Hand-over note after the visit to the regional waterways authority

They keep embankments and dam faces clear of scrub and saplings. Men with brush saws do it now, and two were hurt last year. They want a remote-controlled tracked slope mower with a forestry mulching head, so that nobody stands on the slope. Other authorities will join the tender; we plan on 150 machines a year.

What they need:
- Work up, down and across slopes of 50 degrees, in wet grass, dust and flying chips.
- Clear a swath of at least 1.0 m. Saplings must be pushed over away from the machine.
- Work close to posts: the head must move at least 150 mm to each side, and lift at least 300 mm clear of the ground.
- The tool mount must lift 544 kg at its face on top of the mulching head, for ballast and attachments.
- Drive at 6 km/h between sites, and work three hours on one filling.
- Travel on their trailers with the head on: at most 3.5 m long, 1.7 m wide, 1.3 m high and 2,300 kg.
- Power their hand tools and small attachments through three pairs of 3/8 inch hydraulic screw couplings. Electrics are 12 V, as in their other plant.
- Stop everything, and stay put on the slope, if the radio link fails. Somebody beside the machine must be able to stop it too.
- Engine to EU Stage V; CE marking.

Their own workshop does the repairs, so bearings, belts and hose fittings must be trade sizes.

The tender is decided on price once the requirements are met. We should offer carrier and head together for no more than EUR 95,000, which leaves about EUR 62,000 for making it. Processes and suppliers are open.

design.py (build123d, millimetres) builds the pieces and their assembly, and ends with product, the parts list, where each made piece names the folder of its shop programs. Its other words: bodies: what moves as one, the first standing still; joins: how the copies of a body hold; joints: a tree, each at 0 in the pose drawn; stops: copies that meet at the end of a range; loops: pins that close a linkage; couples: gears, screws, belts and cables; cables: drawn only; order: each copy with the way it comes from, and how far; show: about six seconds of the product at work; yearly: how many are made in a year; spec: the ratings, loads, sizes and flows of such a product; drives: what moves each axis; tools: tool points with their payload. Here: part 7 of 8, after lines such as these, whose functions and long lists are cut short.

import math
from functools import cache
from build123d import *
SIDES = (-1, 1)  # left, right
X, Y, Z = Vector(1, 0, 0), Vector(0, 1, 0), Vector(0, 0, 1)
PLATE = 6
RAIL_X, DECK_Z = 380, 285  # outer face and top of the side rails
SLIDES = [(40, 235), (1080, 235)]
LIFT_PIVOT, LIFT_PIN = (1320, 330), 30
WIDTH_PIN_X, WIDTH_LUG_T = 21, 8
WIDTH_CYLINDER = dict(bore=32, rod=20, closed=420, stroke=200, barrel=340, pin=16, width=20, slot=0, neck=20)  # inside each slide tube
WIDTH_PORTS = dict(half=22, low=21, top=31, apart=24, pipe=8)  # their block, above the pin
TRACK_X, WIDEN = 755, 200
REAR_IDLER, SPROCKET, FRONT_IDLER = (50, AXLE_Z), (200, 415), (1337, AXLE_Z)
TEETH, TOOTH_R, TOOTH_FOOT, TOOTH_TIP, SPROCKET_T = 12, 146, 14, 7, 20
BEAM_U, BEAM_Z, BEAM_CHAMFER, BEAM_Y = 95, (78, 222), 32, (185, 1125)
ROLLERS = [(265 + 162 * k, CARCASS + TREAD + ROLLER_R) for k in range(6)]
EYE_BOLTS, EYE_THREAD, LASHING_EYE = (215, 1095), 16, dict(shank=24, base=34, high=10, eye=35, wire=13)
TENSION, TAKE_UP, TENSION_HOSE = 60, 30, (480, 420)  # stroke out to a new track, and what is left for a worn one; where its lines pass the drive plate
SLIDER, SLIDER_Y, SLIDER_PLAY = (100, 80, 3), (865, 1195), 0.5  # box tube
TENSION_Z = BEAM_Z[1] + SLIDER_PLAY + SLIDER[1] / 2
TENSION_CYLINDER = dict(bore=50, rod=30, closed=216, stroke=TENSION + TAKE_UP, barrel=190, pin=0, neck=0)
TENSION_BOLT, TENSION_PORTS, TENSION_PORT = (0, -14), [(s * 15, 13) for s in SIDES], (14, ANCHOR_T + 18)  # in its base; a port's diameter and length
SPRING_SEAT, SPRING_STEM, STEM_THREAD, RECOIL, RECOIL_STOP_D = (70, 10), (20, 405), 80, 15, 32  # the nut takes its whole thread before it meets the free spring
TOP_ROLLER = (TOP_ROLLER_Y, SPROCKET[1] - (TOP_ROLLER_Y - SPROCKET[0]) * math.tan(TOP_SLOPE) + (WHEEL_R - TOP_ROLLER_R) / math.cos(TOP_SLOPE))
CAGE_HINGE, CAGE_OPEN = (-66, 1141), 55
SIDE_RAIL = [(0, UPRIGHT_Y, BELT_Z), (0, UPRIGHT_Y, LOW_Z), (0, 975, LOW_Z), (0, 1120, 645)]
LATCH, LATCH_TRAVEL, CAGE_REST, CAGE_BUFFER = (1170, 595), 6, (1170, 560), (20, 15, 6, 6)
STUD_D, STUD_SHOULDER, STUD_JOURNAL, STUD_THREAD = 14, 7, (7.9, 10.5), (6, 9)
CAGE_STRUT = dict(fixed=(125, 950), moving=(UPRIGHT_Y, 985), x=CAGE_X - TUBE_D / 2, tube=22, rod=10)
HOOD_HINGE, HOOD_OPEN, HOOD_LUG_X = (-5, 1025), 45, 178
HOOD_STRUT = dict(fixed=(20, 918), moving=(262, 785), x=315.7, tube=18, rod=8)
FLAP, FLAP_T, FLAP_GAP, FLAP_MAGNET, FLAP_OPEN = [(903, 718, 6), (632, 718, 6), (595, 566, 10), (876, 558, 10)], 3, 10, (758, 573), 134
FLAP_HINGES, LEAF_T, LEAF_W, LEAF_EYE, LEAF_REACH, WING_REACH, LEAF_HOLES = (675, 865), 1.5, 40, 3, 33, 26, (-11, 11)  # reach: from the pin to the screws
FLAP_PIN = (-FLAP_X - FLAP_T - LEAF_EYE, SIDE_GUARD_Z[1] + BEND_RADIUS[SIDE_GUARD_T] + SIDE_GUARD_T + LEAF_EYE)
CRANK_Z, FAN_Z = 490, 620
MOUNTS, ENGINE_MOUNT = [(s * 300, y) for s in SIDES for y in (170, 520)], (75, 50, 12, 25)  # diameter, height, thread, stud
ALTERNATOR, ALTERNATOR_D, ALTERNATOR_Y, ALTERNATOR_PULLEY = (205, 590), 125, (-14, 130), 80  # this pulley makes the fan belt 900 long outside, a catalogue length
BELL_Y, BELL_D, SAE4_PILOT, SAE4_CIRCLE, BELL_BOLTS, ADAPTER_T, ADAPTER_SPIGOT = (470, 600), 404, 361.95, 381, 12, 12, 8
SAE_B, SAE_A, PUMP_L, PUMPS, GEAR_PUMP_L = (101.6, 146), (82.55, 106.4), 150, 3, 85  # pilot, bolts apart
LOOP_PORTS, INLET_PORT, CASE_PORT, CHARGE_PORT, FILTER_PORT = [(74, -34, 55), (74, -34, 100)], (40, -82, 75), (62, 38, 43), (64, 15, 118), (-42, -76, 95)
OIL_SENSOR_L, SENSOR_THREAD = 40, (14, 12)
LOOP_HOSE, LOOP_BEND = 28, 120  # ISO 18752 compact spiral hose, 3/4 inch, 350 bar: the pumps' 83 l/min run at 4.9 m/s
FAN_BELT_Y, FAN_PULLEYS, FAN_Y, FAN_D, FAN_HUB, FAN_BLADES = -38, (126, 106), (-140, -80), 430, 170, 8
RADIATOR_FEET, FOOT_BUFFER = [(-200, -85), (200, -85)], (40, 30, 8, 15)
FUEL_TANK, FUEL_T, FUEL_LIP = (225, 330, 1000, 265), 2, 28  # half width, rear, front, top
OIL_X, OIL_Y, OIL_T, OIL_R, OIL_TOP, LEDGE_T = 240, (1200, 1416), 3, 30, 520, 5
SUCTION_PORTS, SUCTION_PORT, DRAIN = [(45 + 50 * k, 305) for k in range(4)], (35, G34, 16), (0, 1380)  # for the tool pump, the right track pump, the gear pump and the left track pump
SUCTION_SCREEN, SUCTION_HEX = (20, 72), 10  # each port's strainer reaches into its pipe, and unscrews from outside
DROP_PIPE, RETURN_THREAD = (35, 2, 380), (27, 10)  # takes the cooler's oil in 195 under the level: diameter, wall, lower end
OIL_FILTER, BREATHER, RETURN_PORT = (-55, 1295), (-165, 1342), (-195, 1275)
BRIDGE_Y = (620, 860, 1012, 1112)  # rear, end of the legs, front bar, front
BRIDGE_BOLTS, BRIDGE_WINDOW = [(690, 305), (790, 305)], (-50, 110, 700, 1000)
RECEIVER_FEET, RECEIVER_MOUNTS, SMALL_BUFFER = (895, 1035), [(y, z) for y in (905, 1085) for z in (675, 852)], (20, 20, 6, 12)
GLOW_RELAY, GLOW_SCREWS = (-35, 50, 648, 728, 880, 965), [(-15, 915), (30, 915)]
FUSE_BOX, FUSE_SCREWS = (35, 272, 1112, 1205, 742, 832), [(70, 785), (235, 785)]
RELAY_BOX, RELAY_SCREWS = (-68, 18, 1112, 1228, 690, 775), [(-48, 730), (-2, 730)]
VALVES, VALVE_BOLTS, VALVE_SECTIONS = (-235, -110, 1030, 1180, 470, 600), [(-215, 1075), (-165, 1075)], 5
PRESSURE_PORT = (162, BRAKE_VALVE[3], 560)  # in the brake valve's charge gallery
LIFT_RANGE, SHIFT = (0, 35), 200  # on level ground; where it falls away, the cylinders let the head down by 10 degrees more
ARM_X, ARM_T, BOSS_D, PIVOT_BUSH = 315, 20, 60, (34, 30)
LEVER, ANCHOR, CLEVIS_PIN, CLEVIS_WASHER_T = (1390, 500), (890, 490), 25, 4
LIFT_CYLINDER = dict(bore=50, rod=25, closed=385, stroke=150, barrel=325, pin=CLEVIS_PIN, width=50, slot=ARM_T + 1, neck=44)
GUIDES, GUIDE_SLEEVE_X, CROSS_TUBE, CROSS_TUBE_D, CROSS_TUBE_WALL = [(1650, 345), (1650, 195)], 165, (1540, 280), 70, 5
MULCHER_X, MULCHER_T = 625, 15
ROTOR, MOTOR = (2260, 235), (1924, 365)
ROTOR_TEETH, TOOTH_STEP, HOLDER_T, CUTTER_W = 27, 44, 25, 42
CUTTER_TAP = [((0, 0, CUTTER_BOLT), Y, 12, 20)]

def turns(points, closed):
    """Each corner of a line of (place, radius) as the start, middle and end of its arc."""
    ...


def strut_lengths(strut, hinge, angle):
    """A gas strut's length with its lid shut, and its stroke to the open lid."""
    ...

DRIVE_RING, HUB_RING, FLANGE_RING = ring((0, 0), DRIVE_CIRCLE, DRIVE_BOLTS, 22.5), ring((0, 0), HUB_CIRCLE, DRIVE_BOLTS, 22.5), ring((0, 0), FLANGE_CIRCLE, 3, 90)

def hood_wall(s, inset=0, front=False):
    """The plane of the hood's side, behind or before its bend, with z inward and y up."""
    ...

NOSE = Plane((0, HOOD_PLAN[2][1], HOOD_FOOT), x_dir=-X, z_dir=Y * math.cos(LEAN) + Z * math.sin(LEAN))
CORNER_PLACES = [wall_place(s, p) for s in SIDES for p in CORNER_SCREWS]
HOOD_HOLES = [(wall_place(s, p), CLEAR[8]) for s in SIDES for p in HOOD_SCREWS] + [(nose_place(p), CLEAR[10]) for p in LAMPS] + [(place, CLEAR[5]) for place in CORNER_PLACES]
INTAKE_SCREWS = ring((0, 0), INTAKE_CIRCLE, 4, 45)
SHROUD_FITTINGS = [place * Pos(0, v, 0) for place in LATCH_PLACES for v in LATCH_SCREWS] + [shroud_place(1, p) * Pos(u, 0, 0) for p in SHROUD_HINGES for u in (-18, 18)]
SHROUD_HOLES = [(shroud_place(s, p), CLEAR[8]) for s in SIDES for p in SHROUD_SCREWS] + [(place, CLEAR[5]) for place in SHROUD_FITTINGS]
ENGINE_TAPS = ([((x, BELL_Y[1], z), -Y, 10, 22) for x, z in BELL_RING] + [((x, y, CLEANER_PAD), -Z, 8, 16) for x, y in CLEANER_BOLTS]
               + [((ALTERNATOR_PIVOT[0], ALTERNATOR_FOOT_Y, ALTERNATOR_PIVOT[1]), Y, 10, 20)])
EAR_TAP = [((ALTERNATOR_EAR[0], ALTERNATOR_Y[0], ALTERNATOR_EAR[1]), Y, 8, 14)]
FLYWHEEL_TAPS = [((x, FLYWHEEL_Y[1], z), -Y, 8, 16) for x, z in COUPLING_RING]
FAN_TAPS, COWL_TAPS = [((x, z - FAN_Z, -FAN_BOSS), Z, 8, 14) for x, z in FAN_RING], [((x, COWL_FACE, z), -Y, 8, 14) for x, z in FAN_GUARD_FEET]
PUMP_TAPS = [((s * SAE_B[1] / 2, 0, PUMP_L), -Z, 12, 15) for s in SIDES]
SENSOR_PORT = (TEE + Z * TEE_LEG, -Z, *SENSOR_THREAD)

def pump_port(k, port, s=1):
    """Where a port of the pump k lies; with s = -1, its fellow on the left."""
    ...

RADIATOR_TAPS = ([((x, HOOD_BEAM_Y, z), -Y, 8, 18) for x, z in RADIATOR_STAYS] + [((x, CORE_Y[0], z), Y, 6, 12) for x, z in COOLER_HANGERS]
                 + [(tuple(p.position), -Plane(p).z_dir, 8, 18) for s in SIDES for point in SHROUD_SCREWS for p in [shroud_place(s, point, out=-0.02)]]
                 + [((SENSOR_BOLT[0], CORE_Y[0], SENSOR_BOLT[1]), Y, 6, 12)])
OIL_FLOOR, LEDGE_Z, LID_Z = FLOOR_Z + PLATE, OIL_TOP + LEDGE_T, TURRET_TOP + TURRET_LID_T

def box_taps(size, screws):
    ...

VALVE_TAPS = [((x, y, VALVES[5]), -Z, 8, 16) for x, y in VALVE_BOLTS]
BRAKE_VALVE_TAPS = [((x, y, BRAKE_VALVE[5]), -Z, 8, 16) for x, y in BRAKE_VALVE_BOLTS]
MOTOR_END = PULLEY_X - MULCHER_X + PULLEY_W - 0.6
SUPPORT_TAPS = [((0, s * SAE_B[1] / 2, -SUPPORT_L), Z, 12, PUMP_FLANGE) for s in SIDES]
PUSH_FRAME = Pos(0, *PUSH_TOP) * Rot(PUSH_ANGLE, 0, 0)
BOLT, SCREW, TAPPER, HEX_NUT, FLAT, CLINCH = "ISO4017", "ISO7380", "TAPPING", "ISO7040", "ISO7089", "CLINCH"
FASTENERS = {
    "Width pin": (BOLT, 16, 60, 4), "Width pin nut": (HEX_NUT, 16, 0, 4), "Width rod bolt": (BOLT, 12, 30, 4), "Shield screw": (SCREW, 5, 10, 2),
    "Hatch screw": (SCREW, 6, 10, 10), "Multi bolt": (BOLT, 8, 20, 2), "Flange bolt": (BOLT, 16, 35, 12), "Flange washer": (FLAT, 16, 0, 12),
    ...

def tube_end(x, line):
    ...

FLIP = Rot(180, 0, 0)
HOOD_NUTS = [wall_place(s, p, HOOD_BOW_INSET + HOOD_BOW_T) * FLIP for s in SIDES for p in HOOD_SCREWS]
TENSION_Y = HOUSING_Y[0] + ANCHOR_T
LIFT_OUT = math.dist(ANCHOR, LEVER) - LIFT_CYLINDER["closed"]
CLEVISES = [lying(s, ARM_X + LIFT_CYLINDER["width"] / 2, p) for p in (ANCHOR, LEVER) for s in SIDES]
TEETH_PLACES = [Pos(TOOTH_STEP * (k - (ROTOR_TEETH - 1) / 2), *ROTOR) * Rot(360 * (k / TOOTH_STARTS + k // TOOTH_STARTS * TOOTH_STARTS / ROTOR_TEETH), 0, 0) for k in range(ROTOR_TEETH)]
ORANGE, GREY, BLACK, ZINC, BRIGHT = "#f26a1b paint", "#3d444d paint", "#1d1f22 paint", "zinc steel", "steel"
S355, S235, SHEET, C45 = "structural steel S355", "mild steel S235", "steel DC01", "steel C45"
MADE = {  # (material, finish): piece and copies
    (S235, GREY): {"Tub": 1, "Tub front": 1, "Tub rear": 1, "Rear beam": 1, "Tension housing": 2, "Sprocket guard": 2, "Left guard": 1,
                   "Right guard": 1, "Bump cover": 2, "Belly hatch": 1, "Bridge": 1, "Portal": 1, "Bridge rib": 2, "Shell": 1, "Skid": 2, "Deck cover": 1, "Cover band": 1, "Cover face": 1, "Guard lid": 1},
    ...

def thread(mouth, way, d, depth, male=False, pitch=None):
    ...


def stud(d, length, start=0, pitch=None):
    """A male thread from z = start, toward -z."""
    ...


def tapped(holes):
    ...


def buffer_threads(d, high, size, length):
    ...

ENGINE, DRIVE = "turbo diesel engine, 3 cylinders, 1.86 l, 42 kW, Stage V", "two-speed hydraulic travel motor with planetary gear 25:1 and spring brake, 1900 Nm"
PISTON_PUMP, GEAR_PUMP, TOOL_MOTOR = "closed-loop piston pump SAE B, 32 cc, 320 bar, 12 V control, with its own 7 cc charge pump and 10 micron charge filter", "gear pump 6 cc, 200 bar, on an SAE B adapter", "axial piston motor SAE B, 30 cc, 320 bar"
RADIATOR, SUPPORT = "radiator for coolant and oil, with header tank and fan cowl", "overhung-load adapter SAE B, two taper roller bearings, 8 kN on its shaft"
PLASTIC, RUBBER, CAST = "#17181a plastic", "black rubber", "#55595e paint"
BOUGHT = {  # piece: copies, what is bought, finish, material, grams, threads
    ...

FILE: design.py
    "Width rod": (4, "hydraulic cylinder 32/20 x 200, both ports at the eye, 200 bar", "chrome", C45, 1000, tapped([(Z * WIDTH_CYLINDER["closed"], -Z, 12, 25)])),
    "Tension barrel": (2, "hydraulic cylinder 50/30 x 90 with spring stem, both ports in the base, 200 bar", BLACK, S355, 2200, tapped([((*TENSION_BOLT, 0), Z, 12, 24)])),
    "Tension rod": (2, "hydraulic cylinder 50/30 x 90 with spring stem, both ports in the base, 200 bar", "chrome", C45, 3700,
                    stud(SPRING_STEM[0], STEM_THREAD, TENSION_CYLINDER["closed"] + SPRING_SEAT[1] + SPRING_STEM[1])),
    "Lift barrel": (2, "hydraulic cylinder 50/25 x 150, fork ends, 200 bar", BLACK, S355, 4100, []),
    "Lift rod": (2, "hydraulic cylinder 50/25 x 150, fork ends, 200 bar", "chrome", C45, 2000, []),
    "Shift barrel": (1, "hydraulic cylinder 40/25 x 400, eye ends, 200 bar", ZINC, S355, 3900, []),
    "Shift rod": (1, "hydraulic cylinder 40/25 x 400, eye ends, 200 bar", "chrome", C45, 2300, []),
    "Eye bolt": (4, "swivel lashing eye M16, 30 kN in any direction", ZINC, "alloy steel 42CrMo4", 300, stud(EYE_THREAD, LASHING_EYE["shank"])),
    **{f"{wheel} {race} ring": (copies, what, BRIGHT, "bearing steel 100Cr6", grams, [])
       for wheel, copies, what, masses in (("Roller", 24, "ball bearing 6306-2RS", (110, 240)), ("Top roller", 4, "BEARING 6204", (30, 75)), ("Idler", 8, "ball bearing 6210-2RS C3", (150, 310)))
       for race, grams in zip(("inner", "outer"), masses)},
    "Drive motor": (2, DRIVE, BLACK, "cast iron", 14000, tapped([((*p, -BEAM_U), Z, 10, 17) for p in DRIVE_RING])),
    "Drive hub": (2, DRIVE, BLACK, "cast iron", 10000, tapped([((*p, -SPROCKET_T / 2), -Z, 10, 16) for p in HUB_RING])),
    "Track": (2, "rubber track 250 x 72 x 50", "#3a3835 rubber", "rubber NR", 72000, []),
    "Cage strut tube": (2, "gas spring with eyes 10/22, 706 long, 600 N", BLACK, S235, 380, []),
    "Cage strut rod": (2, "gas spring with eyes 10/22, 706 long, 600 N", "chrome", C45, 260, []),
    "Hood strut tube": (2, "gas spring with eyes 8/18, 357 long, 400 N", BLACK, S235, 170, []),
    "Hood strut rod": (2, "gas spring with eyes 8/18, 357 long, 400 N", "chrome", C45, 100, []),
    "Rail plug": (2, "ribbed tube plug 25", PLASTIC, "LDPE", 3, []),
    "Latch body": (1, "index plunger M12 x 1.5, pin 6", "blackened steel", S235, 20, stud(12, PLATE, pitch=1.5)),
    "Latch pin": (1, "index plunger M12 x 1.5, pin 6", PLASTIC, C45, 20, []),
    "Cage rest": (1, "rubber buffer 20 x 15 M6", RUBBER, "rubber NR", 12, stud(6, 6)),
    "Hood rest": (3, "self-adhesive rubber stop 30 x 30", RUBBER, "rubber NR", 20, []),
    "Precleaner": (1, "cyclone pre-cleaner 170 with its steel elbow", PLASTIC, S235, 900, tapped([((*p, 0), -Z, 5, 8) for p in INTAKE_SCREWS])),
    "Lamp": (2, "LED work lamp 12 V 15 W", "clear", "PC", 250, stud(10, 22)),
    "Screen latch": (2, "draw latch", BLACK, S235, 120, []),
    "Screen hinge": (2, "lift-off hinge leaf", BLACK, S235, 130, []),
    "Engine mount": (4, "captive rubber mount 75 x 50 M12 in a steel cup", ZINC, "rubber NR", 850, buffer_threads(*ENGINE_MOUNT)),
    "Radiator mount": (2, "rubber mount 40 x 30 M8", RUBBER, "rubber NR", 80, buffer_threads(*FOOT_BUFFER)),
    "Receiver mount": (4, "rubber mount 20 x 20 M6", RUBBER, "rubber NR", 15, buffer_threads(*SMALL_BUFFER)),
    "Engine": (1, ENGINE, CAST, "cast iron", 200000, tapped(ENGINE_TAPS)),
    "Crankshaft": (1, ENGINE, BRIGHT, C45, 38000, tapped(FLYWHEEL_TAPS)),
    "Fan spindle": (1, ENGINE, BRIGHT, C45, 2700, []),
    "Alternator": (1, "alternator 14 V 80 A with pulley 80", "aluminium", "aluminium A380", 3000, tapped(EAR_TAP)),
    "Alternator rotor": (1, "alternator 14 V 80 A with pulley 80", BRIGHT, C45, 2350, []),
    "Fan belt": (1, "cogged V-belt AVX13 x 900", RUBBER, "rubber CR", 110, []),
    "Fan": (1, "reversible fan 430, 8 blades, on an aluminium hub", PLASTIC, "PA6-GF30", 3700, tapped(FAN_TAPS)),
    "Fan guard": (1, "wire fan guard 480", BLACK, S235, 900, []),
    "Coupling": (1, "flywheel flange coupling SAE 7.5, 400 Nm", "#d8d2b8 plastic", "PA6-GF30", 1100, []),
    "Piston pump": (PUMPS, PISTON_PUMP, CAST, "cast iron", 15800, tapped(PUMP_TAPS) + [thread(*SENSOR_PORT, pitch=1.5)]),
    "Oil sensor": (2, "pressure and temperature sensor M14 x 1.5, 0 to 40 bar, 5 V", "stainless steel", "stainless steel 304", 60, stud(*SENSOR_THREAD, pitch=1.5)),
    "Pump shaft": (PUMPS, PISTON_PUMP, BRIGHT, C45, 2500, []),
    "Gear pump": (1, GEAR_PUMP, "aluminium", "aluminium A356", 3200, []),
    "Gear pump shaft": (1, GEAR_PUMP, BRIGHT, C45, 600, []),
    "Radiator": (1, RADIATOR, BLACK, "aluminium 3003-H14", 29600, tapped(RADIATOR_TAPS + COWL_TAPS)),
    "Header tank": (1, RADIATOR, "aluminium", "aluminium 3003-H14", 400, []),
    "Air sensor": (1, "air temperature sensor M8, 5 V", "brass", "brass", 30, stud(8, 14)),
    "Fuel cooler": (1, "fuel cooler, 7 rows", "aluminium", "aluminium 3003-H14", 900, []),
    "Air cleaner": (1, "air cleaner 7 inch with bracket and duct", PLASTIC, "PP", 2600, []),
    "Fuel cap": (1, "expanding fuel cap 46 with roll-over and vacuum valves", PLASTIC, "rubber NBR", 90, []),
    "Neck bush": (1, "flanged rubber bush 50 x 58 x 14", RUBBER, "rubber NBR", 15, []),
    "Fuel sender": (1, "fuel level sender with return pipe, in a rubber bung", RUBBER, "rubber NBR", 180, []),
    "Fuel pickup": (4, "self-closing fuel pick-up with two barbs, in a rubber bung", RUBBER, "rubber NBR", 60, []),
    "Oil filter": (1, "tank-top return filter, 120 l/min", "aluminium", "aluminium A380", 1700, []),
    "Filter cap": (1, "tank-top return filter, 120 l/min", "#e03a30 plastic", "PA6-GF30", 200, []),
    "Breather": (1, "tank breather M20 x 1.5 with roll-over valve, holding 0.35 bar", "#b9bcc0 plastic", "PA6", 150, stud(20, 10, pitch=1.5)),
    "Return hose": (1, "hydraulic return hose 1 inch in spiral wrap", RUBBER, "rubber NBR", 2200, [thread((*RETURN_PORT, LID_Z), -Z, *RETURN_THREAD, True, 2)]),
    "Hose clamp": (1, "worm-drive hose clamp 32 to 44", "stainless steel", "stainless steel 304", 25, []),
    "Hose clip": (1, "P-clip 42", ZINC, SHEET, 40, []),
    "Receiver": (1, "radio receiver 12 V 6 W with CAN and two stop channels", "#c9ccd0 plastic", "PA6-GF30", 1500, []),
    "Fan module": (1, "fan reversing timer 12 V 3 W", "#d8232a plastic", "ABS", 350, []),
    "Fuse box": (1, "sealed fuse box 12 V, 12 ways", PLASTIC, "PA6-GF30", 1200, tapped(box_taps(FUSE_BOX, FUSE_SCREWS))),
    "Relay box": (1, "sealed relay box 12 V 70 A", PLASTIC, "PA6-GF30", 600, tapped(box_taps(RELAY_BOX, RELAY_SCREWS))),
    "Glow relay": (1, "sealed relay box for the glow plugs, 12 V 50 A", PLASTIC, "PA6-GF30", 300, tapped(box_taps(GLOW_RELAY, GLOW_SCREWS))),
    "Battery": (1, "lead-acid battery DIN L1, 12 V 55 Ah, with a holder for a fuse of 100 A", PLASTIC, "PP", 13500, []),
    "Battery pad": (3, "self-adhesive foam pad 40 x 24 x 10", RUBBER, "foam", 3, []),
    "Isolator": (1, "battery isolator switch 12 V 250 A", "#d8232a plastic", "PA6-GF30", 250, []),
    "Gland": (4, "cable gland M20 x 1.5", PLASTIC, "PA6", 12, stud(20, 8, pitch=-1.5)),
    "Display": (1, "CAN display 4.3 inch 12 V 3 W, with a self-adhesive seal under its bezel", PLASTIC, "PC", 300, []),
    "Stop button": (2, "emergency stop button 22 mm, two break contacts", "#d8232a plastic", "PA6", 60, stud(22, 14, pitch=1)),
    "Stop ring": (2, "emergency stop button 22 mm, two break contacts", PLASTIC, "PA6", 3, [thread(Z * 0, -Z, 22, 6, pitch=1)]),
    "Valve bank": (1, "valve bank, 5 solenoid sections 12 V 24 W with check valves, 200 bar", CAST, "cast iron", 11000, tapped(VALVE_TAPS)),
    "Brake valve": (1, "valve block, 3 solenoid valves 12 V 24 W with reducing and check valves, 200 bar", "aluminium", "aluminium 6061-T6", 3400,
                    tapped(BRAKE_VALVE_TAPS) + [thread(PRESSURE_PORT, -Y, *SENSOR_THREAD, pitch=1.5)]),
    "Fuel strainer": (1, "in-line fuel strainer 8 mm, in a band with stud M6", "#b01824 plastic", "PA6", 70, [thread(Z * 0, Z, 6, 12, True)]),
    "Accumulator": (1, "diaphragm accumulator 0.5 l, 210 bar", BLACK, S355, 1900, stud(16, 26, 26)),
    "Fuel filter": (1, "fuel filter with water separator and primer", "#cfcab8 paint", "aluminium A380", 900, []),
    "Pivot bush": (4, "wrapped dry bush 30 x 34 x 30", "bronze", "phosphor bronze", 45, []),
    "Lock washer": (2, "pair of wedge-lock washers M16, wide", ZINC, C45, 14, []),
    "Cutter": (ROTOR_TEETH, "forged mulcher tooth with carbide tip, tapped M12", BRIGHT, "alloy steel 42CrMo4", 440, tapped(CUTTER_TAP)),
    "Bearing housing": (2, "flange bearing unit UCF210", CAST, "cast iron", 1900, []),
    "Bearing insert": (2, "flange bearing unit UCF210", BRIGHT, "bearing steel 100Cr6", 500, []),
    "Rotor key": (1, "parallel key DIN 6885 A 12 x 8 x 45", BRIGHT, C45, 32, []),
    "Tool motor": (1, TOOL_MOTOR, BLACK, "cast iron", 12000, []),
    "Motor shaft": (1, TOOL_MOTOR, BRIGHT, C45, 2800, []),
    "Shaft support": (1, SUPPORT, BLACK, "cast iron", 5200, tapped(SUPPORT_TAPS)),
    "Support shaft": (1, SUPPORT, BRIGHT, C45, 1700, tapped([(Z * MOTOR_END, -Z, 12, 26)])),
    "Rotor belt": (1, "banded cogged V-belt 3 x XPA 1332", RUBBER, "rubber CR", 420, []),
}
PIECES = {name: {"folder": name.lower().replace(" ", "_"), "material": material, "finish": finish} for (material, finish), names in MADE.items() for name in names}
PIECES |= {name: {"bought": what, "finish": finish, "material": material, "grams": grams, **({"threads": threads} if threads else {})}
           for name, (_, what, finish, material, grams, threads) in BOUGHT.items()}
PIECES |= {name: {"bought": f"{kind} {'M' * (kind != TAPPER)}{d}" + f"x{length}" * bool(length)} for name, (kind, d, length, _) in FASTENERS.items()}
PIECES["Strut stud"]["threads"] = stud(STUD_THREAD[0], STUD_THREAD[1] - 1.5, STUD_SHOULDER + STUD_JOURNAL[1] + STUD_THREAD[1])
COPIES = {name: count for names in MADE.values() for name, count in names.items()} | {name: row[0] for name, row in BOUGHT.items()} | {name: row[3] for name, row in FASTENERS.items()}


def each(names):
    """The copies that a text names: "Tub, Sleeve 1-4, Wiper 9"."""
    copies = []
    for entry in names.split(", "):
        name, _, span = entry.rpartition(" ") if entry[-1].isdigit() else (entry, "", f"1-{COPIES[entry]}")
        copies += [f"{name}-{k}" for k in range(int(span.split("-")[0]), int(span.split("-")[-1]) + 1)]
    return copies


def share(names, k, of=2):
    """The k-th of equal shares of each piece's copies; of two, 0 is the left and 1 the right."""
    return [copy for name in names.split(", ") for copies in [each(name)] for copy in copies[k * len(copies) // of:(k + 1) * len(copies) // of]]


# ---------------------------------------------------------------- joins: each copy of the first to its share of the second
JOINS = {
    "weld": [("Tub front, Tub rear, Width lug, Sleeve 1-4, Left rail, Right rail", "Tub"), ("Sleeve 1-4", "Left rail, Right rail"), ("Anchor lug", "Left rail, Right rail"),
             ("Deck web", "Tub"), ("Deck web", "Left rail, Right rail"), ("Foot nut", "Left rail, Right rail"), ("Deck nut", "Left rail, Right rail"), ("Eye nut 1-4", "Track beam"), ("Eye nut 5-6", "Push socket"),
             ("Pivot sole, Pivot web, Pivot cheek 1-2", "Tub"), *[(box, "Left rail, Right rail") for box in ("Pivot sole", "Pivot web", "Pivot cheek 3-4")], ("Pivot web", "Pivot sole"),
             *[(cheeks, mates) for cheeks in ("Pivot cheek 1-2", "Pivot cheek 3-4") for mates in ("Pivot sole", "Pivot web")],
             ("Bulkhead", "Track beam"), *[("Slide gusset", mates) for mates in ("Slide plate", "Track beam", "Tension housing")],
             ("Hood nut", "Hood bow"), ("Suction port, Suction pipe", "Oil back"), ("Tank bar", "Oil shell"), ("Stay foot, Stay fork", "Stay keel"),
             ("Portal nut", "Tub"), ("Portal, Bridge rib", "Bridge"), ("Bridge rib", "Portal"), ("Jack lug", "Left wall"),
             ("Coupler plate, Multi plate", "Left rail, Right rail"), ("Left rail, Right rail", "Rear beam"), ("Left rail, Right rail, Bumper cap, Hitch top", "Bumper"), ("Hitch top", "Hitch apron"),
             ("Drive plate", "Track beam"), ("Slide plate", "Track beam"), ("Slide tube", "Slide flange"), ("Stub axle", "Drive plate"),
             ("Tension housing", "Track beam"), ("Tension anchor", "Tension housing"), ("Roller bracket", "Tension housing"), ("Slider", "Yoke head"), ("Yoke arm", "Yoke head"), ("Idler disc", "Idler hub"),
             ("Hoop band, Hoop foot", "Hoop tube"), ("Edge tube, Hood beam, Cage lug, Cheek strip", "Hoop band"), ("Beam lug, Beam strut lug", "Hood beam"), ("Strut tab", "Edge tube"), ("Guard tab", "Edge tube"), ("Edge cap", "Edge tube"),
             ("Strut stud 1-8", "Strut tab, Beam strut lug, Side rail, Hood bow, Hood bow"), ("Hood lug", "Hood bow"),
             ("Belt rail, Side rail, Top rail, Upper bar, Lower bar, Knuckle", "Cage bow"), ("Side rail, Top rail, Nose guard", "Belt rail"), ("Upper bar, Lower bar", "Side rail 1"), ("Side rail", "Nose guard"),
             ("Fuel pan, Filler neck", "Fuel lid"), ("Oil floor, Oil back, Oil ledge", "Oil shell"), ("Oil ledge, Turret lid, Oil back, Sight glass", "Turret wall"), ("Battery tray", "Oil ledge"),
             ("Oil floor, Oil ledge, Turret lid, Oil baffle", "Oil back"), ("Oil baffle", "Oil shell"), ("Drop pipe", "Turret lid"),
             ("Pivot boss", "Lift arm"), ("Sleeve 5-8", "Lift arm"), ("Lift arm", "Cross tube"), ("Barrel lug", "Sleeve 7"), ("Guide plug 1-2", "Guide tube"), ("Guide plug 3-4", "Guide tube"),
             ("Carriage end, Guide horn", "Mount plate"), ("Lock lug", "Hook plate"), ("Rod lug", "Carriage end 1"),
             ("Shell, Top beam, Low beam, Lip beam, Counter knife, Skid 1, Cover stud", "Left wall"), ("Shell, Top beam, Low beam, Lip beam, Counter knife, Skid 2, Bearing guard", "Right wall"),
             ("Lip beam, Top beam", "Shell"), ("Hook plate", "Low beam"),
             ("Hook plate", "Shell"), ("Hook plate", "Deck cover"), ("Drum end, Tooth holder", "Drum"), ("Balance weight", "Drum end"), ("Cover band", "Cover face"),
             ("Push arm", "Push plate"), ("Push socket", "Push plate"), ("Push gusset", "Push plate"), ("Push gusset", "Push socket"), ("Push claw", "Push socket"), ("Push socket", "Push bar")],
    "press": [("Slide bush 1-8", "Sleeve"), ("Slide bush 9-16", "Sleeve"), ("Wiper 1-8", "Sleeve"), ("Wiper 9-12", "Sleeve 5-8"), ("Hub cap", "Idler hub 1, Idler hub 3"),
              ("Roller outer ring", "Roller"), ("Roller inner ring", "Roller axle"), ("Roller spacer", "Roller axle"), ("Top roller outer ring", "Top roller"), ("Top roller inner ring", "Top roller axle"),
              ("Idler outer ring", "Idler hub"), ("Roller seal", "Roller"), ("Idler seal 1-2", "Idler hub 1, Idler hub 3"), ("Idler seal 3-6", "Idler hub 2, Idler hub 4"),
              ("Pivot bush", "Pivot boss"), ("Fuel sender, Fuel pickup", "Fuel lid"), ("Neck bush", "Bridge"), ("Neck bush", "Filler neck"), ("Rail plug", "Side rail"),
              ("Strap nut", "Battery tray"), ("Guard nut", "Left guard, Right guard"), ("Leaf nut", "Left guard"), ("Panel nut", "Bridge"),
              ("Rotor pulley", "Drive stub"), ("Motor pulley", "Support shaft"),
              ("Bearing insert", "Drive stub, Idle stub"),  # a light press, and locked by the inserts' own grub screws
              ("Fuel cap", "Filler neck")],  # a turn of the cap swells its rubber in the neck
    "glue": [("Intake pocket, Side pane, Nose pane, Hood rest 3", "Hood"), ("Intake seal", "Air elbow"), ("Hood rest 1-2", "Oil ledge"), ("Battery pad 1-2", "Battery tray"), ("Battery pad 3", "Turret wall"), ("Display", "Control lid")],
    "clamp": [("Hose clip, Hose clamp", "Return hose")],
}

# ---------------------------------------------------------------- bodies and joints
HANDS = ("left", "right")
BODIES = {
    "chassis": each("Tub"),
    "crank": each("Crankshaft, Coupling, Coupling bolt, Pump shaft, Gear pump shaft"),
    "fan": each("Fan spindle, Fan, Fan bolt"),
    "alternator": each("Alternator rotor"),
    "lift": each("Lift arm, Pivot boss, Pivot bush, Cross tube, Barrel lug, Sleeve 5-8, Slide bush 5-8, Slide bush 13-16, Wiper 5-12, Clevis pin 3-4, Clevis washer 3-4, Clevis bolt 3-4, "
                 "Shift barrel, Shift pin 1, Grease nipple 5-8"),
    "carriage": each("Shift rod, Shift pin 2, Guide tube, Guide plug, Guide bolt, Carriage end, Mount plate, Rod lug, Guide horn, Lock lug, Lock washer, Lock bolt, "
                     "Rear flap, Shaft support, Motor flange bolt, Left wall, Right wall, Shell, Top beam, Low beam, Lip beam, Bearing guard, Guard lid, Hatch screw 7-10, "
                     "Counter knife, Skid, Hook plate, Deck cover, Curtain, Curtain bar, Curtain bolt, Bearing housing, Bearing bolt, Tool motor, Motor bolt, Rotor belt, Cover stud, Cover band, "
                     "Motor plate, Jack lug, Jack screw, Jack nut, Cover face, Cover bolt, Push plate, Push bolt, Push arm, Push socket, Push bar, Push gusset, Push claw, Eye nut 5-6"),
    "rotor": each("Drum, Drum end, Balance weight, Tooth holder, Cutter, Cutter bolt, Drive stub, Idle stub, Rotor stub bolt, Bearing insert, Rotor key, Rotor pulley, Pulley washer 1, Pulley bolt 1"),
    "tool motor": each("Motor shaft, Support shaft, Motor pulley, Pulley washer 2, Pulley bolt 2"),
    "latch": each("Latch pin"),
    "cage": each("Cage bow, Belt rail, Side rail, Top rail, Upper bar, Lower bar, Knuckle, Rail plug, Nose guard, Strut stud 5-6, Strut nut 5-6"),
    "hood": each("Hood, Hood bow, Hood lug, Hood washer, Hood screw, Intake pocket, Precleaner, Air elbow, Intake screw, Side pane, Nose pane, Lamp, Lamp nut, Strut stud 7-8, Strut nut 7-8, "
                 "Hood nut, Hood rest 3, Intake seal, Corner plate, Corner screw, Corner nut"),
    "flap": each("Flap, Hinge wing, Wing screw, Flap nut, Flap magnet"),
}


def hinge(name, on, point, axis=X, x=0, **more):
    return {"name": name, "type": "hinge", "on": on, "moves": name, "at": [x, *point], "axis": list(axis), **more}


def slide(name, on, point, axis, travel, x=0, **more):
    return {"name": name, "type": "slide", "on": on, "moves": name, "at": [x, *point], "axis": list(axis), "range": list(travel), **more}


def way_of(a, b):
    return (Vector(0, *b) - Vector(0, *a)).normalized()


JOINTS = [
    hinge("crank", "chassis", (BELL_Y[0], CRANK_Z), Y), hinge("fan", "chassis", (FAN_BELT_Y, FAN_Z), Y),
    # The alternator's swing is a setting that its two bolts keep, and has no joint
    hinge("alternator", "chassis", (FAN_BELT_Y, ALTERNATOR[1]), Y, ALTERNATOR[0]),
    hinge("lift", "chassis", LIFT_PIVOT, range=list(LIFT_RANGE)), slide("carriage", "lift", GUIDES[0], X, (-SHIFT, SHIFT)),
    # The teeth come down at the front. The motor's slide is a setting that its bolts and jack screw keep, and has no joint
    hinge("tool motor", "carriage", MOTOR, -X, -MULCHER_X), hinge("rotor", "carriage", ROTOR, -X),
    hinge("flap", "chassis", (FLAP_HINGES[0], FLAP_PIN[1]), Y, FLAP_PIN[0], range=[0, FLAP_OPEN], holds_by="hand"),  # it falls shut, and its magnet keeps it so on a slope
    slide("latch", "chassis", LATCH, -X, (0, LATCH_TRAVEL), -RAIL_X, holds_by=each("Latch body, Latch pin")),
    hinge("cage", "chassis", CAGE_HINGE, range=[0, CAGE_OPEN], after={"latch": LATCH_TRAVEL}, holds_by=each("Cage strut tube 1, Cage strut rod 1")),
    hinge("hood", "chassis", HOOD_HINGE, range=[0, HOOD_OPEN], after={"latch": LATCH_TRAVEL, "cage": CAGE_OPEN}, holds_by=each("Hood strut tube 1, Hood strut rod 1")),
]
STOPS = [{"joint": joint, "at": value, "between": each(between)} for joint, value, between in (
    ("carriage", -SHIFT, "Shift rod, Shift barrel"), ("carriage", SHIFT, "Shift rod, Shift barrel"), ("latch", 0, "Latch pin, Latch body"), ("latch", LATCH_TRAVEL, "Latch pin, Latch body"),
    ("cage", 0, "Nose guard, Cage rest"), ("cage", CAGE_OPEN, "Cage strut rod 1, Cage strut tube 1"), ("hood", 0, "Hood, Hood rest 1"), ("hood", HOOD_OPEN, "Hood strut rod 1, Hood strut tube 1"),
    ("flap", 0, "Flap magnet, Left guard"), ("flap", FLAP_OPEN, "Flap, Cage bow"))]
COUPLES = [{"follows": "fan", "drive": "crank", "between": each("Fan spindle, Crankshaft"), "belt": "Fan belt-1"},
           {"follows": "alternator", "drive": "crank", "between": each("Alternator rotor, Crankshaft"), "belt": "Fan belt-1"},
           {"follows": "rotor", "drive": "tool motor", "between": each("Rotor pulley, Motor pulley"), "belt": "Rotor belt-1"}]
# Cylinders are rated at 200 bar on the rod's side, less friction; a port relief holds the shift cylinder's push to its pull, and a reducing valve gives the tensioners 41 to 61 bar.
# Lift and widths have two cylinders each: "by" names one, and the rating is the pair's
# A cylinder's "brake" is the check valve that shuts its oil in
DRIVES = [{"joint": "crank", "by": each("Engine, Crankshaft"), "rated": 154, "peak": 225, "speed": 2600 * 6},
          {"joint": "lift", "by": each("Lift barrel 1, Lift rod 1"), "rated": 8200, "peak": 9200, "speed": 12, "brake": True},
          {"joint": "carriage", "by": each("Shift barrel, Shift rod"), "rated": 13000, "peak": 15000, "speed": 80, "brake": True},
          {"joint": "tool motor", "by": each("Tool motor, Motor shaft"), "rated": 120, "peak": 145, "speed": 2550 * 6}]
LOOPS = []

for k, (s, hand) in enumerate(zip(SIDES, HANDS)):
    track, yoke, middle = f"{hand} track", f"{hand} yoke", s * TRACK_X
    BODIES[track] = (share("Track beam, Bulkhead, Slide gusset, Drive plate, Slide plate, Slide tube, Slide flange, Flange washer, Flange bolt, "
                           "Width rod, Width rod bolt, Tension housing, Tension anchor, Roller bracket, Eye bolt, Roller axle, Roller inner ring, "
                           "Roller bolt, Top roller axle, Top roller inner ring, Top roller bolt, Tie bar, Tie bolt, Stub axle, Axle washer, Stub bolt, Tension barrel, Tension bolt, Drive motor, "
                           "Drive bolt, Standoff, Standoff bolt, Sprocket guard, Sprocket guard bolt, Eye nut 1-4, Roller spacer, Top roller spacer, Track", k)
                     + share("Idler inner ring, Bearing spacer", 2 * k, 4))
    # Under a shock the yoke gives against its spring as far as the stem's shoulder, while the rod stands; that has no joint
    BODIES[yoke] = share("Slider, Yoke head, Yoke arm, Tension rod, Recoil spring, Spring nut, Front axle, Yoke spacer, Yoke bolt", k) + share("Idler inner ring, Bearing spacer", 2 * k + 1, 4)
    JOINTS += [slide(track, "chassis", SLIDES[0], X * s, (-WIDEN, 0), s * RAIL_X), slide(yoke, track, (SLIDER_Y[0], TENSION_Z), Y, (-TENSION, 0), middle)]
    # Outward the yoke stops against the track that it tightens. The piston then has the take-up still before it, and follows the track as that wears longer.
    STOPS += [{"joint": joint, "at": value, "between": between} for joint, value, between in (
        *[(track, value, share("Width rod, Width barrel", 2 * k, 4)) for value in (-WIDEN, 0)],
        (yoke, -TENSION, share("Tension rod, Tension barrel", k)), (yoke, 0, [f"Idler disc-{4 * k + 3}", f"Track-{k + 1}"]))]
    DRIVES += [{"joint": f"{hand} sprocket", "by": share("Drive motor, Drive hub", k), "rated": 1500, "peak": 1900, "speed": 133 * 6, "brake": True},
               {"joint": track, "by": share("Width barrel, Width rod", 2 * k, 4), "rated": 17000, "peak": 19000, "speed": 40, "brake": True},
               {"joint": yoke, "by": share("Tension barrel, Tension rod", k), "rated": 8000, "peak": 12000, "speed": 20, "brake": True}]
    wheels = [("sprocket", track, SPROCKET, share("Sprocket, Drive hub, Sprocket bolt", k)),
              ("rear idler", track, REAR_IDLER, share("Idler disc, Idler hub, Idler outer ring", 2 * k, 4) + share("Hub cap, Idler seal 1-2", k)),
              ("front idler", yoke, FRONT_IDLER, share("Idler disc, Idler hub, Idler outer ring", 2 * k + 1, 4) + share("Idler seal 3-6", k)),
              ("top roller", track, TOP_ROLLER, share("Top roller, Top roller outer ring", k)),
              *[(f"roller {n + 1}", track, p, share("Roller, Roller outer ring, Roller seal", k * len(ROLLERS) + n, 2 * len(ROLLERS))) for n, p in enumerate(ROLLERS)]]
    for name, on, point, copies in wheels:
        BODIES[f"{hand} {name}"] = copies
        JOINTS.append(hinge(f"{hand} {name}", on, point, -X, middle))
        if name != "sprocket":
            COUPLES.append({"follows": f"{hand} {name}", "drive": f"{hand} sprocket", "between": [copies[0], f"Sprocket-{k + 1}"], "belt": f"Track-{k + 1}"})
    rams = [("lift", "Lift barrel", "Lift rod", ARM_X, ANCHOR, LEVER, (-LIFT_OUT, LIFT_CYLINDER["stroke"] - LIFT_OUT)),
            *[(lid, f"{lid.title()} strut tube", f"{lid.title()} strut rod", strut["x"] - STUD_SHOULDER - STUD_JOURNAL[1] / 2, strut["fixed"], strut["moving"], (-7, strut_lengths(strut, pivot, angle)[1]))
              for lid, strut, pivot, angle in (("cage", CAGE_STRUT, CAGE_HINGE, CAGE_OPEN), ("hood", HOOD_STRUT, HOOD_HINGE, HOOD_OPEN))]]
    for moved, outer, inner, x, fixed, moving, travel in rams:
        barrel, piston = f"{hand} {outer.lower()}", f"{hand} {inner.lower()}"
        BODIES |= {barrel: share(outer, k), piston: share(inner, k)}
        JOINTS += [hinge(barrel, "chassis", fixed, x=s * x), slide(piston, barrel, fixed, way_of(fixed, moving), travel, s * x)]
        LOOPS.append({"between": [piston, moved], "at": [s * x, *moving], "axis": list(X)})


# ---------------------------------------------------------------- order of assembly
def put(copies, way=Z, travel=80):
    return [{"put": each(copies) if isinstance(copies, str) else copies, "from": list(way), "travel": travel}]


def led(copies, *moves):
    """Along several straight moves, given from the place outward."""
    return [{"put": each(copies) if isinstance(copies, str) else copies, "path": [list(move) for move in moves]}]


def one_by_one(names, way=Z, travel=80):
    return [step for copy in each(names) for step in put([copy], way, travel)]


def sideways(names, travel=80, way=1):
    """Piece by piece, the left copies from the left and the right ones from the right; or from between them."""
    return [step for name in names.split(", ") for k, s in enumerate(SIDES) for step in put(share(name, k), X * (s * way), travel)]


def along(copies, places, travel=80):
    """Each copy along the z of its place."""
    return [step for copy, place in zip(each(copies), places) for step in put([copy], Plane(place).z_dir, travel)]


def wound(copies):
    """A hose is led along its way; endless belts and tracks are lifted over their wheels, with motor or idler drawn in."""
    return [{"put": copies, "in_place": "wound"}]


def group(name, steps, way=Z, travel=1500):
    return [{"group": name, "steps": steps}, *put([f"@{name}"], way, travel)]


def either_end(copies, travel=80):
    """Copies that lie in pairs on one axis: the first of a pair from the left, the second from the right."""
    return put(copies[::2], -X, travel) + put(copies[1::2], X, travel)


def strut_steps(lid, nuts):
    """Each strut goes down beside its studs, and outward on to them."""
    eye, tip = STUD_JOURNAL[1] + STUD_THREAD[1] + 0.1, STUD_THREAD[1] + 0.5
    return [step for k, s in enumerate(SIDES) for step in led(share(f"{lid} strut tube, {lid} strut rod", k), X * (-s * eye), Y * 125 * (lid == "Hood") + Z * 20, Z * 600)
            + led(share(nuts, k), X * (-s * tip), Y * 125 * (lid == "Hood") + Z * 20, Z * 600)]


def roller_steps(name, k, of):
    seals = either_end(share("Roller seal", k, of)) if name == "Roller" else []
    return (put(share(name, k, of)) + put(share(f"{name} axle", k, of), X, 200) + either_end(share(f"{name} inner ring, {name} outer ring", k, of)) + seals
            + either_end(share(f"{name} spacer", k, of)))


def idler_steps(k):
    return (put(share("Idler hub", k, 4)) + either_end(share("Idler disc", k, 4)) + put(share("Bearing spacer", k, 4), X, 140) + either_end(share("Idler inner ring, Idler outer ring", k, 4)))


def track_steps(k):
    s, hand, count = SIDES[k], HANDS[k], len(ROLLERS)
    out = X * s

    def fit(names, way, travel=80):
        return [step for name in names.split(", ") for step in put(share(name, k), way, travel)]

    yoke = (fit("Yoke head", Z) + fit("Slider", -Y) + fit("Yoke arm", Y) + fit("Recoil spring", -Y, 350) + put(share("Tension barrel, Tension rod", k), -Y, 440) + fit("Spring nut", Y)
            + group(f"{hand} front idler", idler_steps(2 * k + 1) + either_end(share("Idler seal 3-6", k)) + fit("Front axle", X, 200) + either_end(share("Yoke spacer", k)), Y, 300) + either_end(share("Yoke bolt", k)))
    return (fit("Track beam", Z) + fit("Bulkhead", -Z, 160) + fit("Eye nut 1-4", -(out + Z).normalized(), 30) + fit("Drive plate, Slide plate", -out) + fit("Stub axle", out, 260) + fit("Tension housing, Roller bracket, Slide gusset", Z, 200) + fit("Tension anchor", -Y)
            + [step for n in (2 * k, 2 * k + 1) for step in group(f"slide {n + 1}", put(share("Slide flange", n, 4)) + put(share("Slide tube", n, 4), -out), -out, 80)]
            + fit("Flange washer, Flange bolt", -out) + [step for n in (0, 1) for step in put(share("Width barrel, Width rod", 2 * k + n, 4), -out, 450)] + led(share("Width rod bolt", k), out * 31, Z * 300)
            + [step for n in range(count) for step in group(f"{hand} roller {n + 1}", roller_steps("Roller", k * count + n, 2 * count), -Z, 200)]
            + either_end(share("Roller bolt", k))
            + fit("Tie bar", -Z) + either_end(share("Tie bolt", k)) + group(f"{hand} top roller", roller_steps("Top roller", k, 2), Z, 200) + either_end(share("Top roller bolt", k))
            + group(f"{hand} rear idler", idler_steps(2 * k) + fit("Idler seal 1-2", -out), out, 250) + fit("Axle washer, Stub bolt, Hub cap", out) + group(f"{hand} yoke", yoke, Y, 800) + fit("Tension bolt", -Y)
            + put(share("Drive motor, Drive hub", k), out, 300) + fit("Drive bolt", -out) + fit("Sprocket, Sprocket bolt, Standoff", out, 200) + fit("Standoff bolt", -out)
            + wound(share("Track", k)) + fit("Sprocket guard, Sprocket guard bolt", out) + fit("Eye bolt", (out + Z).normalized(), 30))


CHASSIS_STEPS = (put("Tub") + put("Tub front", Y) + put("Tub rear", -Y) + put("Width lug", Z, 300) + put("Left rail", -X, 200) + put("Right rail", X, 200)
                 + one_by_one("Pivot sole, Pivot web, Pivot cheek", Y, 320) + put("Deck web, Foot nut, Deck nut", -Z, 200) + sideways("Portal nut", 30, -1) + put("Rear beam", -Z, 200)
                 + sideways("Sleeve 1-4", 200) + put("Bumper", X, 900) + sideways("Bumper cap") + one_by_one("Hitch top, Hitch apron", -Y) + put("Anchor lug") + put("Coupler plate", -X) + put("Multi plate", X)
                 + sideways("Slide bush 1-4, Wiper 1-4") + sideways("Slide bush 9-12", way=-1) + put("Grease nipple 1-4", -Z) + one_by_one("Belly hatch, Hatch screw 1-6", -Z))
POWER_STEPS = (put("Engine, Crankshaft, Fan spindle") + put("Alternator, Alternator rotor", X, 150) + put("Alternator bolt, Belt strap bolt", -Y)
               # the belt hangs slack round the spindle while the fan is bolted, and goes on to its pulleys after that
               + one_by_one("Fan guard, Fan", -Y) + led("Fan bolt 1-2", Y * 21, Z * 400) + led("Fan bolt 3", Y * 21, -X * 400) + wound(each("Fan belt"))
               + put("Coupling", Y) + put("Coupling bolt", Y) + put("Pump adapter", Y) + put("Adapter bolt", Y)
               + [step for k in range(PUMPS) for step in put(share("Piston pump, Pump shaft", k, PUMPS), Y) + led(f"Pump bolt {2 * k + 1}", Y * 35, X * 300) + led(f"Pump bolt {2 * k + 2}", Y * 35, -X * 300)]
               + put("Gear pump, Gear pump shaft", Y)
               + group("stay", put("Stay keel") + put("Stay foot", -Y) + put("Stay fork", Y), -Z, 200) + put("Stay bolt, Tail bolt", Y, 40)
               + put("Oil sensor 1", Y, 30) + put("Air cleaner", Z, 200) + put("Cleaner bolt", Z, 25))
BOX_STEPS = (put("Control box") + put("Gland 1-3", Y) + put("Gland 4", -Y) + put("Control board", -X, 120) + put("Board screw", -X, 120))
BRIDGE_STEPS = (put("Bridge") + put("Bridge rib", -Z) + put("Portal", -Z) + put("Panel nut", -Z) + put("Valve bank, Brake valve, Accumulator", -Z)
                + put("Valve bolt, Accumulator nut") + put("Oil sensor 2", Y, 30) + put("Fuel filter", -X, 150) + put("Fuel filter bolt")
                + put("Receiver plate, Module plate, Fuse plate, Glow plate, Strainer plate") + put("Panel bolt")
                + group("control box", BOX_STEPS, Z, 400) + led("Box seal", Z * 10, -X * 120) + led("Box screw", Z * 25, -X * 120) + put("Box nut", -Z)
                + put("Lid gasket", -X) + put("Control lid", -X) + put("Display", -X) + put("Lid screw", -X)
                + put("Receiver mount", -X) + put("Receiver, Fan module", -X) + put("Receiver bolt, Module screw", -X) + put("Receiver nut, Module nut", X, 25)
                + put("Fuse box, Relay box, Glow relay", Y) + put("Fuse box bolt, Glow relay bolt", -Y) + put("Fuel strainer", -X, 40) + put("Strainer nut", X))
OIL_STEPS = (put("Oil back") + put("Suction pipe, Oil baffle", Y) + put("Oil shell", Y, 300) + put("Oil floor", -Z) + one_by_one("Oil ledge, Turret wall, Battery tray")
             + group("turret lid", put("Turret lid") + put("Drop pipe", -Z), Z, 300) + put("Tank bar, Sight glass", Y) + put("Suction port", -Y) + one_by_one("Drain seal, Drain plug", -Z)
             + put("Oil filter, Filter cap", Z, 300) + put("Oil filter bolt, Breather, Hood rest 1-2"))
LIFT_STEPS = (put("Cross tube") + sideways("Lift arm, Pivot boss, Sleeve 5-8", 200) + put("Barrel lug", -Y) + put("Pivot bush 2-3", -X, 50) + put("Pivot bush 1, Pivot bush 4", X, 50) + sideways("Slide bush 5-8, Wiper 5-8")
              + sideways("Slide bush 13-16, Wiper 9-12", way=-1) + put("Grease nipple 5, Grease nipple 7") + put("Grease nipple 6, Grease nipple 8", -Y))
CARRIAGE_STEPS = put("Mount plate") + put("Carriage end", -Y) + put("Rod lug", -Y) + put("Guide horn", Y)
HOOP_STEPS = (put("Hoop tube") + put("Hoop foot", -Z) + put("Hoop band", Z, 900) + put("Hood beam", Y, 300) + sideways("Edge tube, Edge cap", 100, -1) + put("Cage lug") + put("Beam lug, Beam strut lug", Y)
              + put("Strut tab, Guard tab", Y) + sideways("Strut stud 1-2, Strut stud 3-4", way=-1) + sideways("Cheek strip"))
HOOD_STEPS = (put("Hood") + put("Intake pocket", hood_wall(-1).z_dir) + sideways("Side pane", way=-1) + put("Nose pane", NOSE.z_dir) + put("Lamp", NOSE.z_dir) + put("Lamp nut", -NOSE.z_dir)
              + put("Precleaner", -hood_wall(-1).z_dir, 150) + put("Air elbow", hood_wall(-1).z_dir)
              + [step for copy, (u, _) in zip(each("Intake screw"), INTAKE_SCREWS) for step in led([copy], hood_wall(-1).z_dir * 18, hood_wall(-1).x_dir * (2 * u), -Z * 500)]
              + put("Intake seal", -Z) + put("Hood rest 3") + sideways("Corner plate") + along("Corner screw", CORNER_PLACES) + along("Corner nut", [place * FLIP for place in CORNER_PLACES], 20))
FLAP_STEPS = (put("Flap") + put("Hinge leaf, Hinge wing", -X) + put("Wing screw", -X) + put("Flap nut 1-4, Flap magnet", X) + put("Flap nut 5", -X))
CAGE_STEPS = (put("Cage bow") + put("Upper bar, Lower bar", Y) + put("Side rail 1", (X + Y * 0.3).normalized()) + put("Side rail 2", Y) + put("Top rail", Y) + led("Belt rail", Y * 30, Z * 600)
              + put("Knuckle", -Z) + put("Nose guard", Y, 900) + sideways("Strut stud 5-6", way=-1) + sideways("Hinge sleeve", 100, -1)
              + put("Rail plug", Plane(tube_end(0, SIDE_RAIL)).z_dir, 14))
ROTOR_STEPS = (put("Drum") + sideways("Drum end") + along("Tooth holder", TEETH_PLACES) + along("Cutter, Cutter bolt", [place * Rot(turn, 0, 0) for turn in (-90, 90) for place in TEETH_PLACES], 52)
               + sideways("Balance weight"))
PUSH_STEPS = (put("Push bar") + sideways("Push socket", 200) + put("Push gusset, Eye nut 5-6", -Plane(PUSH_FRAME).y_dir) + put("Push claw", -Plane(PUSH_FRAME).z_dir) + sideways("Push plate, Push arm"))
MULCHER_STEPS = (put("Shell") + put("Top beam") + put("Low beam", -Y) + put("Lip beam, Counter knife", Y) + put("Hook plate", -Y) + sideways("Lock lug") + put("Deck cover", Z, 200) + put("Left wall", -X) + put("Right wall", X)
                 + put("Skid", -Z) + put("Cover stud, Jack lug", -X) + put("Bearing guard", X) + group("rotor", ROTOR_STEPS, -Z, 500) + put("Drive stub", -X) + put("Idle stub", X) + sideways("Rotor stub bolt")
                 + [step for k, s in enumerate(SIDES) for step in put(share("Bearing housing, Bearing insert", k), X * s, 150)] + sideways("Bearing bolt") + put("Guard lid", X) + put("Hatch screw 7-10", X)
                 + led("Shaft support, Support shaft", X * (MOTOR_END + 1), Z * 600) + put("Motor plate", -X, 130) + put("Motor bolt", X)
                 + led("Tool motor, Motor shaft", X * 40, Z * 600) + put("Motor flange bolt", X, 32)
                 + group("jack", put("Jack screw") + put("Jack nut", -Y), Y, 75) + put("Rotor key", Y, 20) + put("Rotor pulley, Motor pulley", -X) + put("Pulley washer", -X) + put("Pulley bolt", -X)
                 + wound(each("Rotor belt")) + group("belt cover", put("Cover face") + put("Cover band", X), -X, 200) + put("Cover bolt", -X)
                 + one_by_one("Curtain, Curtain bar 1", Y) + put("Curtain bolt 1-6", Y) + one_by_one("Rear flap, Curtain bar 2", -Y) + put("Curtain bolt 7-12", -Y)
                 + group("push frame", PUSH_STEPS) + sideways("Push bolt 1-4") + put("Push bolt 5-6", -Plane(PUSH_FRAME).y_dir, 30))
ORDER = (CHASSIS_STEPS + [step for k, s in enumerate(SIDES) for step in group(f"{HANDS[k]} track", track_steps(k), X * s, 700)] + put("Width pin", Y) + put("Width pin nut", -Y, 30)
         + group("fuel tank", one_by_one("Fuel pan, Fuel lid, Filler neck", Z, 150) + put("Fuel sender, Fuel pickup", Z, 150)) + put("Fuel tank bolt")
         + group("hoop", HOOP_STEPS) + led("Foot bolt", Z * 40, Y * 300, Z * 1000) + sideways("Cheek bolt") + sideways("Cheek nut", 25, -1)
         + put("Gap strip") + put("Strip bolt", -Y) + one_by_one("Strip washer, Strip nut", Y, 20)
         + put("Engine mount") + led("Radiator mount", Z * 40, -Y * 400) + put("Mount nut, Radiator nut", -Z, 130)
         + put("Radiator, Header tank", -Y, 400) + led("Radiator foot bolt", Z * 60, Y * 300, Z * 1000) + put("Radiator stay bolt", Y, 300)
         + [{"group": "power pack", "steps": POWER_STEPS}] + led(["@power pack"], Y * 160, Z * 1500) + put("Mount bolt 1-3", Z, 1000) + led("Mount bolt 4", Z * 60, Y * 240, Z * 1000)
         + led("Fan guard bolt 1-2, Fan guard bolt 4", Y * 130, Z * 1000) + led("Fan guard bolt 3", Y * 190, X * 90, Z * 1000)
         + group("oil tank", OIL_STEPS) + led("Oil tank bolt", Z * 40, -Y * 12, Z * 1000) + put("Tank bar bolt, Isolator", Y) + put("Isolator screw", Y)
         + led("Suction strainer 1", -Y * (SUCTION_SCREEN[1] + 2), X * 50, Z * 1000) + led("Suction strainer 2-4", -Y * (SUCTION_SCREEN[1] + 2), Z * 1000)
         + led("Strap nut 1", Y * 10, Z * 400) + led("Strap nut 2", -Y * 10, Z * 400) + put("Battery pad", Z, 400) + put("Battery", Z, 300) + put("Battery strap", Z, 300) + put("Strap screw 1", -Y, 20) + put("Strap screw 2", Y)
         + [{"group": "bridge", "steps": BRIDGE_STEPS}] + led(["@bridge"], Z * 175, Y * 30, Z * 1000) + sideways("Bridge bolt", 60) + sideways("Portal bolt", 30)
         + [step for copy, (s, y) in zip(each("Bridge nut"), [(s, y) for s in SIDES for y, _ in BRIDGE_BOLTS]) for step in led([copy], X * (-s * 12), Z * 45, Y * (BRIDGE_Y[1] + 30 - y), X * (s * 45), Z * 1000)]
         + put("Neck bush", Z, 60) + put("Fuel cap", Z, 40) + group("lift frame", LIFT_STEPS, Y, 600) + sideways("Lift pin", 150) + sideways("Pin keeper, Pivot bolt, Keeper bolt")
         + [step for k in (0, 1) for step in put(share("Lift barrel, Lift rod", k), Z, 400)] + along("Clevis pin", CLEVISES, 60)
         + along("Clevis washer", [place * FLIP for place in CLEVISES], 20) + along("Clevis bolt", [place * FLIP for place in CLEVISES], 20)
         + led("Hose clamp", Y * 35, Z * 110, -Y * 400) + wound(each("Return hose")) + put("Hose clip", X) + put("Clip screw", X) + put("Clip nut", -X)
         + put("Cooler bracket", -Y) + put("Hanger bolt", -Y) + put("Fuel cooler", -Y) + put("Cooler bolt", -Y)
         + group("air sensor", put("Sensor bracket") + put("Air sensor") + put("Sensor nut", -Z), -Y, 100) + put("Sensor bolt", -Y)
         + group("shroud", put("Shroud") + along("Screen latch, Screen hinge", SHROUD_FITTINGS[::2]) + along("Fitting screw", SHROUD_FITTINGS)
                 + along("Fitting nut", [place * FLIP for place in SHROUD_FITTINGS]), -Y, 300) + along("Shroud washer, Shroud screw", [place for place, _ in SHROUD_HOLES[:4]] * 2)
         + group("left guard", put("Left guard") + put("Guard nut 1-4", X) + put("Leaf nut", -Z), Z, 600) + group("right guard", put("Right guard") + put("Guard nut 5-8", -X), Z, 600)
         + [step for k, s in enumerate(SIDES) for step in led(share("Deck bolt", k), Z * 20, X * (-s * 26), Z * 900)]
         + sideways("Post screw, Tab screw, Bump cover, Bump screw", 30) + sideways("Stop button") + sideways("Stop ring", 45, -1) + group("flap", FLAP_STEPS, (Z - X).normalized(), 200) + put("Leaf screw")
         + put("Coupler, Valved coupler, Multi coupling", Y) + put("Multi bolt", -Y, 25) + put("Coupler shield") + put("Shield screw") + put("Cage rest", X, 30)
         + group("hood bow", put("Hood bow") + put("Hood lug") + along("Hood nut", HOOD_NUTS) + sideways("Strut stud 7-8", way=-1), (Y + Z).normalized(), 500) + sideways("Hood hinge bolt", 40) + sideways("Hood hinge nut", 20, -1)
         + strut_steps("Hood", "Strut nut 3-4, Strut nut 7-8")
         + [{"group": "hood", "steps": HOOD_STEPS}] + led(["@hood"], Z * 40, Y * 70, Z * 900) + along("Hood washer, Hood screw", [place for place, _ in HOOD_HOLES[:4]] * 2)
         + group("cage", CAGE_STEPS) + sideways("Cage hinge bolt", 130) + sideways("Cage hinge nut", 25, -1) + strut_steps("Cage", "Strut nut 1-2, Strut nut 5-6") + put("Latch body, Latch pin", -X, 30)
         + [step for k in (0, 1) for step in group(f"guide {k + 1}", put(share("Guide tube", k)) + either_end(each("Guide plug")[k::2]), X, 1000)]
         + group("carriage", CARRIAGE_STEPS, Y, 300) + sideways("Guide bolt") + put("Shift barrel, Shift rod", Z, 200) + put("Shift pin", -Y, 55)
         + group("mulcher", MULCHER_STEPS) + put("Lock washer", Y, 40) + put("Lock bolt", Y, 40))


# ---------------------------------------------------------------- hoses and cables
def cable(d, *way, finish=RUBBER, bend=0):
    """A hose or cable along straights, bent to its own radius or to three and a half diameters. A body's name says what the corners after it move with."""
    body, corners = "chassis", []
    for entry in way:
        if isinstance(entry, str):
            body = entry
        else:
            corners.append((body, Vector(entry)))
    ways = [(b[1] - a[1]).normalized() for a, b in zip(corners, corners[1:])]
    through = []
    for k, (start, middle, end) in enumerate(turns([(p, bend or 3.5 * d) for _, p in corners], False)):
        marks = [(start, ways[min(k, len(ways) - 1)])] if middle is None else [(start, ways[k - 1]), (end, ways[k])]
        through += [[corners[k][0], [round(v, 1) for v in p], [round(v, 4) for v in heading]] for p, heading in marks]
    return {"d": d, "finish": finish, "through": through}


def loop_hose(k, n, s, straight, *way):
    """From the loop port n on side s of the pump k, which it leaves straight for so far."""
    x, y, z = pump_port(k, LOOP_PORTS[n], s)
    return cable(LOOP_HOSE, (x, y, z), (x + s * straight, y, z), *way, bend=LOOP_BEND)


def suction_hose(d, k, *way, bend=0):
    """From the strainer in the tank's port k."""
    x, z = SUCTION_PORTS[k]
    return cable(d, (x, OIL_Y[0] - SUCTION_PORT[2] - SUCTION_HEX, z), *way, bend=bend)


def up_to(k):
    """The last corner and the end of a suction hose, under the pump k."""
    x, y, z = pump_port(k, INLET_PORT)
    return (x, y, SUCTION_PORTS[0][1]), (x, y, z)


def track_hoses(k, loops, pilot, feeds):
    """Both loop hoses; from the brake valve, the bundle for brake, second speed and drain, and the tensioner's two lines. Their spiral wrap is left off."""
    s, track, (y, z), port_y = SIDES[k], f"{HANDS[k]} track", TENSION_HOSE, TENSION_Y - TENSION_PORT[1]
    return [*[loop_hose(k, n, s, *way, (s * 374, 597, 450 - 33 * n), (s * 470, 520, 402 - 35 * n), track, (s * 618, 420, 430 - 31 * n), (s * 618, 272, 430 - 31 * n)) for n, way in enumerate(loops)],
            cable(12, *pilot, (s * 262, 686, 498), (s * 374, 597, 478), (s * 470, 520, 428), track, (s * 618, 420, 455), (s * 618, 262, 455)),
            *[cable(8, *feed, (s * 262, 716, 522 - 11 * n), (s * 374, 622, 481 - 11 * n), (s * 470, 560, 440 - 11 * n), track, (s * 560, y, z + 5 - 10 * n), (s * (TRACK_X - u), y, z + 5 - 10 * n),
                    (s * (TRACK_X - u), y + 20, TENSION_Z + v), (s * (TRACK_X - u), port_y, TENSION_Z + v)) for n, (feed, (u, v)) in enumerate(zip(feeds, TENSION_PORTS))]]


RED, WIDTH_PORT_Z, BARB_Z = "#c0281e plastic", SLIDES[0][1] + WIDTH_PORTS["top"], FUEL_TANK[3] + 16
# The valve bank's sections, from the rear. Each has its own cylinders, and their hoses are teed at its ports
SERVICES_Y, LEFT_WIDTH_Y, RIGHT_WIDTH_Y, SHIFT_Y, LIFT_Y = (VALVES[2] + (VALVES[3] - VALVES[2]) * (k + 0.5) / VALVE_SECTIONS for k in range(VALVE_SECTIONS))
OUTER_PORT, INNER_PORT, PORT_Z = VALVES[0] + 30, VALVES[0] + 60, VALVES[4]
HOSES = [
    *track_hoses(0, [(30, (-238, 712, 456)), (46, (-245, 718, 418))], [(100, 750, 580), (-150, 750, 580)], [[(100, 772, 586 - 11 * k), (-160, 772, 586 - 11 * k)] for k in (0, 1)]),
    *track_hoses(1, [(62,), (66, (262, 722, 420))], [(180, 690, 545), (180, 690, 498)], [[(154 - 14 * k, 755, 545), (154 - 14 * k, 755, 510 - 11 * k)] for k in (0, 1)]),
    # the brake valve's charge pressure, and its twin hose for pressure and return from the valve bank
    cable(10, pump_port(0, CHARGE_PORT), Vector(pump_port(0, CHARGE_PORT)) + X * 54, Vector(pump_port(0, CHARGE_PORT)) + (54, 0, 40)), cable(12, (-145, 1094, 548), (108, 1094, 548), (108, 780, 554)),
    # one section widens the left track and one the right, each by its front and its rear cylinder; a twin hose is drawn as one
    *[cable(12, (INNER_PORT, y, PORT_Z), (INNER_PORT, y, 320 + 25 * k), (s * WIDTH_PIN_X, SLIDES[1][0], 320 + 25 * k), (s * WIDTH_PIN_X, SLIDES[1][0], WIDTH_PORT_Z))
      for k, (s, y) in enumerate(zip(SIDES, (LEFT_WIDTH_Y, RIGHT_WIDTH_Y)))],
    *[cable(12, (OUTER_PORT, y, PORT_Z), (OUTER_PORT, y, 300 - 16 * k), (-232, 940, 300 - 16 * k), (-232, 60 + 40 * k, 300 - 16 * k), (s * WIDTH_PIN_X, SLIDES[0][0], 320 + 45 * k),
            (s * WIDTH_PIN_X, SLIDES[0][0], WIDTH_PORT_Z)) for k, (s, y) in enumerate(zip(SIDES, (LEFT_WIDTH_Y, RIGHT_WIDTH_Y)))],
